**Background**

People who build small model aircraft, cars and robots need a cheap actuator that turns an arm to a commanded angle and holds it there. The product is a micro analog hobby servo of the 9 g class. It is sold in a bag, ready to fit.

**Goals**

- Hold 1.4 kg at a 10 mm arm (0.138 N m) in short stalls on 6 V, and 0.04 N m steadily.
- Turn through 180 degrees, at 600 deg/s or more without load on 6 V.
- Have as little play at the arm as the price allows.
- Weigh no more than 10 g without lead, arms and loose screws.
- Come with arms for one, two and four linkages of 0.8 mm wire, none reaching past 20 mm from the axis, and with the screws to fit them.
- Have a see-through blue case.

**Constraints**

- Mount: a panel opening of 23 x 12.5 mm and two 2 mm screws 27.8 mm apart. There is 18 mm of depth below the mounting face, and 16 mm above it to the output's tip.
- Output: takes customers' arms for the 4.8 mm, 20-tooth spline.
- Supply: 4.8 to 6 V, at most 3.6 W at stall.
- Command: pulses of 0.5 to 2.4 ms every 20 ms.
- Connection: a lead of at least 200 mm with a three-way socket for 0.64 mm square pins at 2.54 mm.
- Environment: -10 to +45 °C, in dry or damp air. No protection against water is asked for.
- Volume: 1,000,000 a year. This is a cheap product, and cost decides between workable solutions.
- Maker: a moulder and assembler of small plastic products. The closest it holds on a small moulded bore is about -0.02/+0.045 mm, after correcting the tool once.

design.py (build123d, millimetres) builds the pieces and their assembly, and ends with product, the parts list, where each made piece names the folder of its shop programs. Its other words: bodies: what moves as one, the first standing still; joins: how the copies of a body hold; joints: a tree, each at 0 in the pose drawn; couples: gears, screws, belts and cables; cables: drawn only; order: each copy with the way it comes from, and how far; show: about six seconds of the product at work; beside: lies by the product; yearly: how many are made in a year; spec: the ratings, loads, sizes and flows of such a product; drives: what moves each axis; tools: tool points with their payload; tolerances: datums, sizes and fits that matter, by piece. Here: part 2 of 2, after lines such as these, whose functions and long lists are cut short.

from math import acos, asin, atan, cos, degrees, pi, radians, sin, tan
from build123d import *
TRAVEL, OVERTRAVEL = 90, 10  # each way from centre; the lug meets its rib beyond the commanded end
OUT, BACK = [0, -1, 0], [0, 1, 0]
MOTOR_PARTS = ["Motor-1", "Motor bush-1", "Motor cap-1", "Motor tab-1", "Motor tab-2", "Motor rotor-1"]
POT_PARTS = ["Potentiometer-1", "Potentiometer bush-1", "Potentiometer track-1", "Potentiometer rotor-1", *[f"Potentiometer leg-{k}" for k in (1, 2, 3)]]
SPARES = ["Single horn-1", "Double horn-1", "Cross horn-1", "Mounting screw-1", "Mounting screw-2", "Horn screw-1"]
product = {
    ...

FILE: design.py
    "order": [
        {"group": "motor", "steps": [{"put": MOTOR_PARTS}, {"put": ["Motor pinion-1"], "from": OUT, "travel": 5}]},
        {"put": ["Middle case-1"]},
        {"put": ["Gear pin-1"], "from": OUT, "travel": 6},
        # Each is pressed up to the deck by itself; the potentiometer comes with its wires, its axle turned to the middle
        {"put": POT_PARTS, "from": BACK, "travel": 20},
        {"put": ["@motor"], "from": BACK, "travel": 14},
        # The gears drop, greased, over the standing pin and axle; an anvil backs the axle's tail under the output gear
        {"put": ["First gear-1"], "from": OUT, "travel": 12},
        {"put": ["Second gear-1"], "from": OUT, "travel": 12},
        {"put": ["Third gear-1"], "from": OUT, "travel": 10},
        {"put": ["Output gear-1"], "from": OUT, "travel": 8},
        {"put": ["Top cover-1"], "from": OUT, "travel": 16},
        # The board comes with its lead, and is soldered in place to the motor's tabs and the three wires; the lead is laid in its notch
        {"put": ["Circuit board-1"], "from": BACK, "travel": 5},
        {"put": ["Bottom cover-1"], "from": BACK, "travel": 8},
        {"put": [f"Case screw-{k}" for k in (1, 2, 3, 4)], "from": BACK, "travel": 24},
        # The socket comes crimped on the lead, and the spares go loose into the bag
        {"put": ["Socket-1", *[f"Socket contact-{k}" for k in (1, 2, 3)]], "from": [0, 0, 1], "travel": 15},
        *[{"put": [copy], "from": [0, 0, 1], "travel": 15} for copy in SPARES],
    ],
    "beside": SPARES,
    "show": [
        {"move": {"output": TRAVEL}, "seconds": 1},
        {"move": {"output": -TRAVEL}, "seconds": 2},
        {"move": {"output": TRAVEL / 2}, "seconds": 1.2},
        {"move": {"output": -TRAVEL / 2}, "seconds": 1},
        {"move": {"output": 0}, "seconds": 0.8},
    ],
    "spec": {"grams": 9, "volts": 6, "watts": 3.6, "loads": [{"joint": "output", "newton_metres": 0.138}]},
}
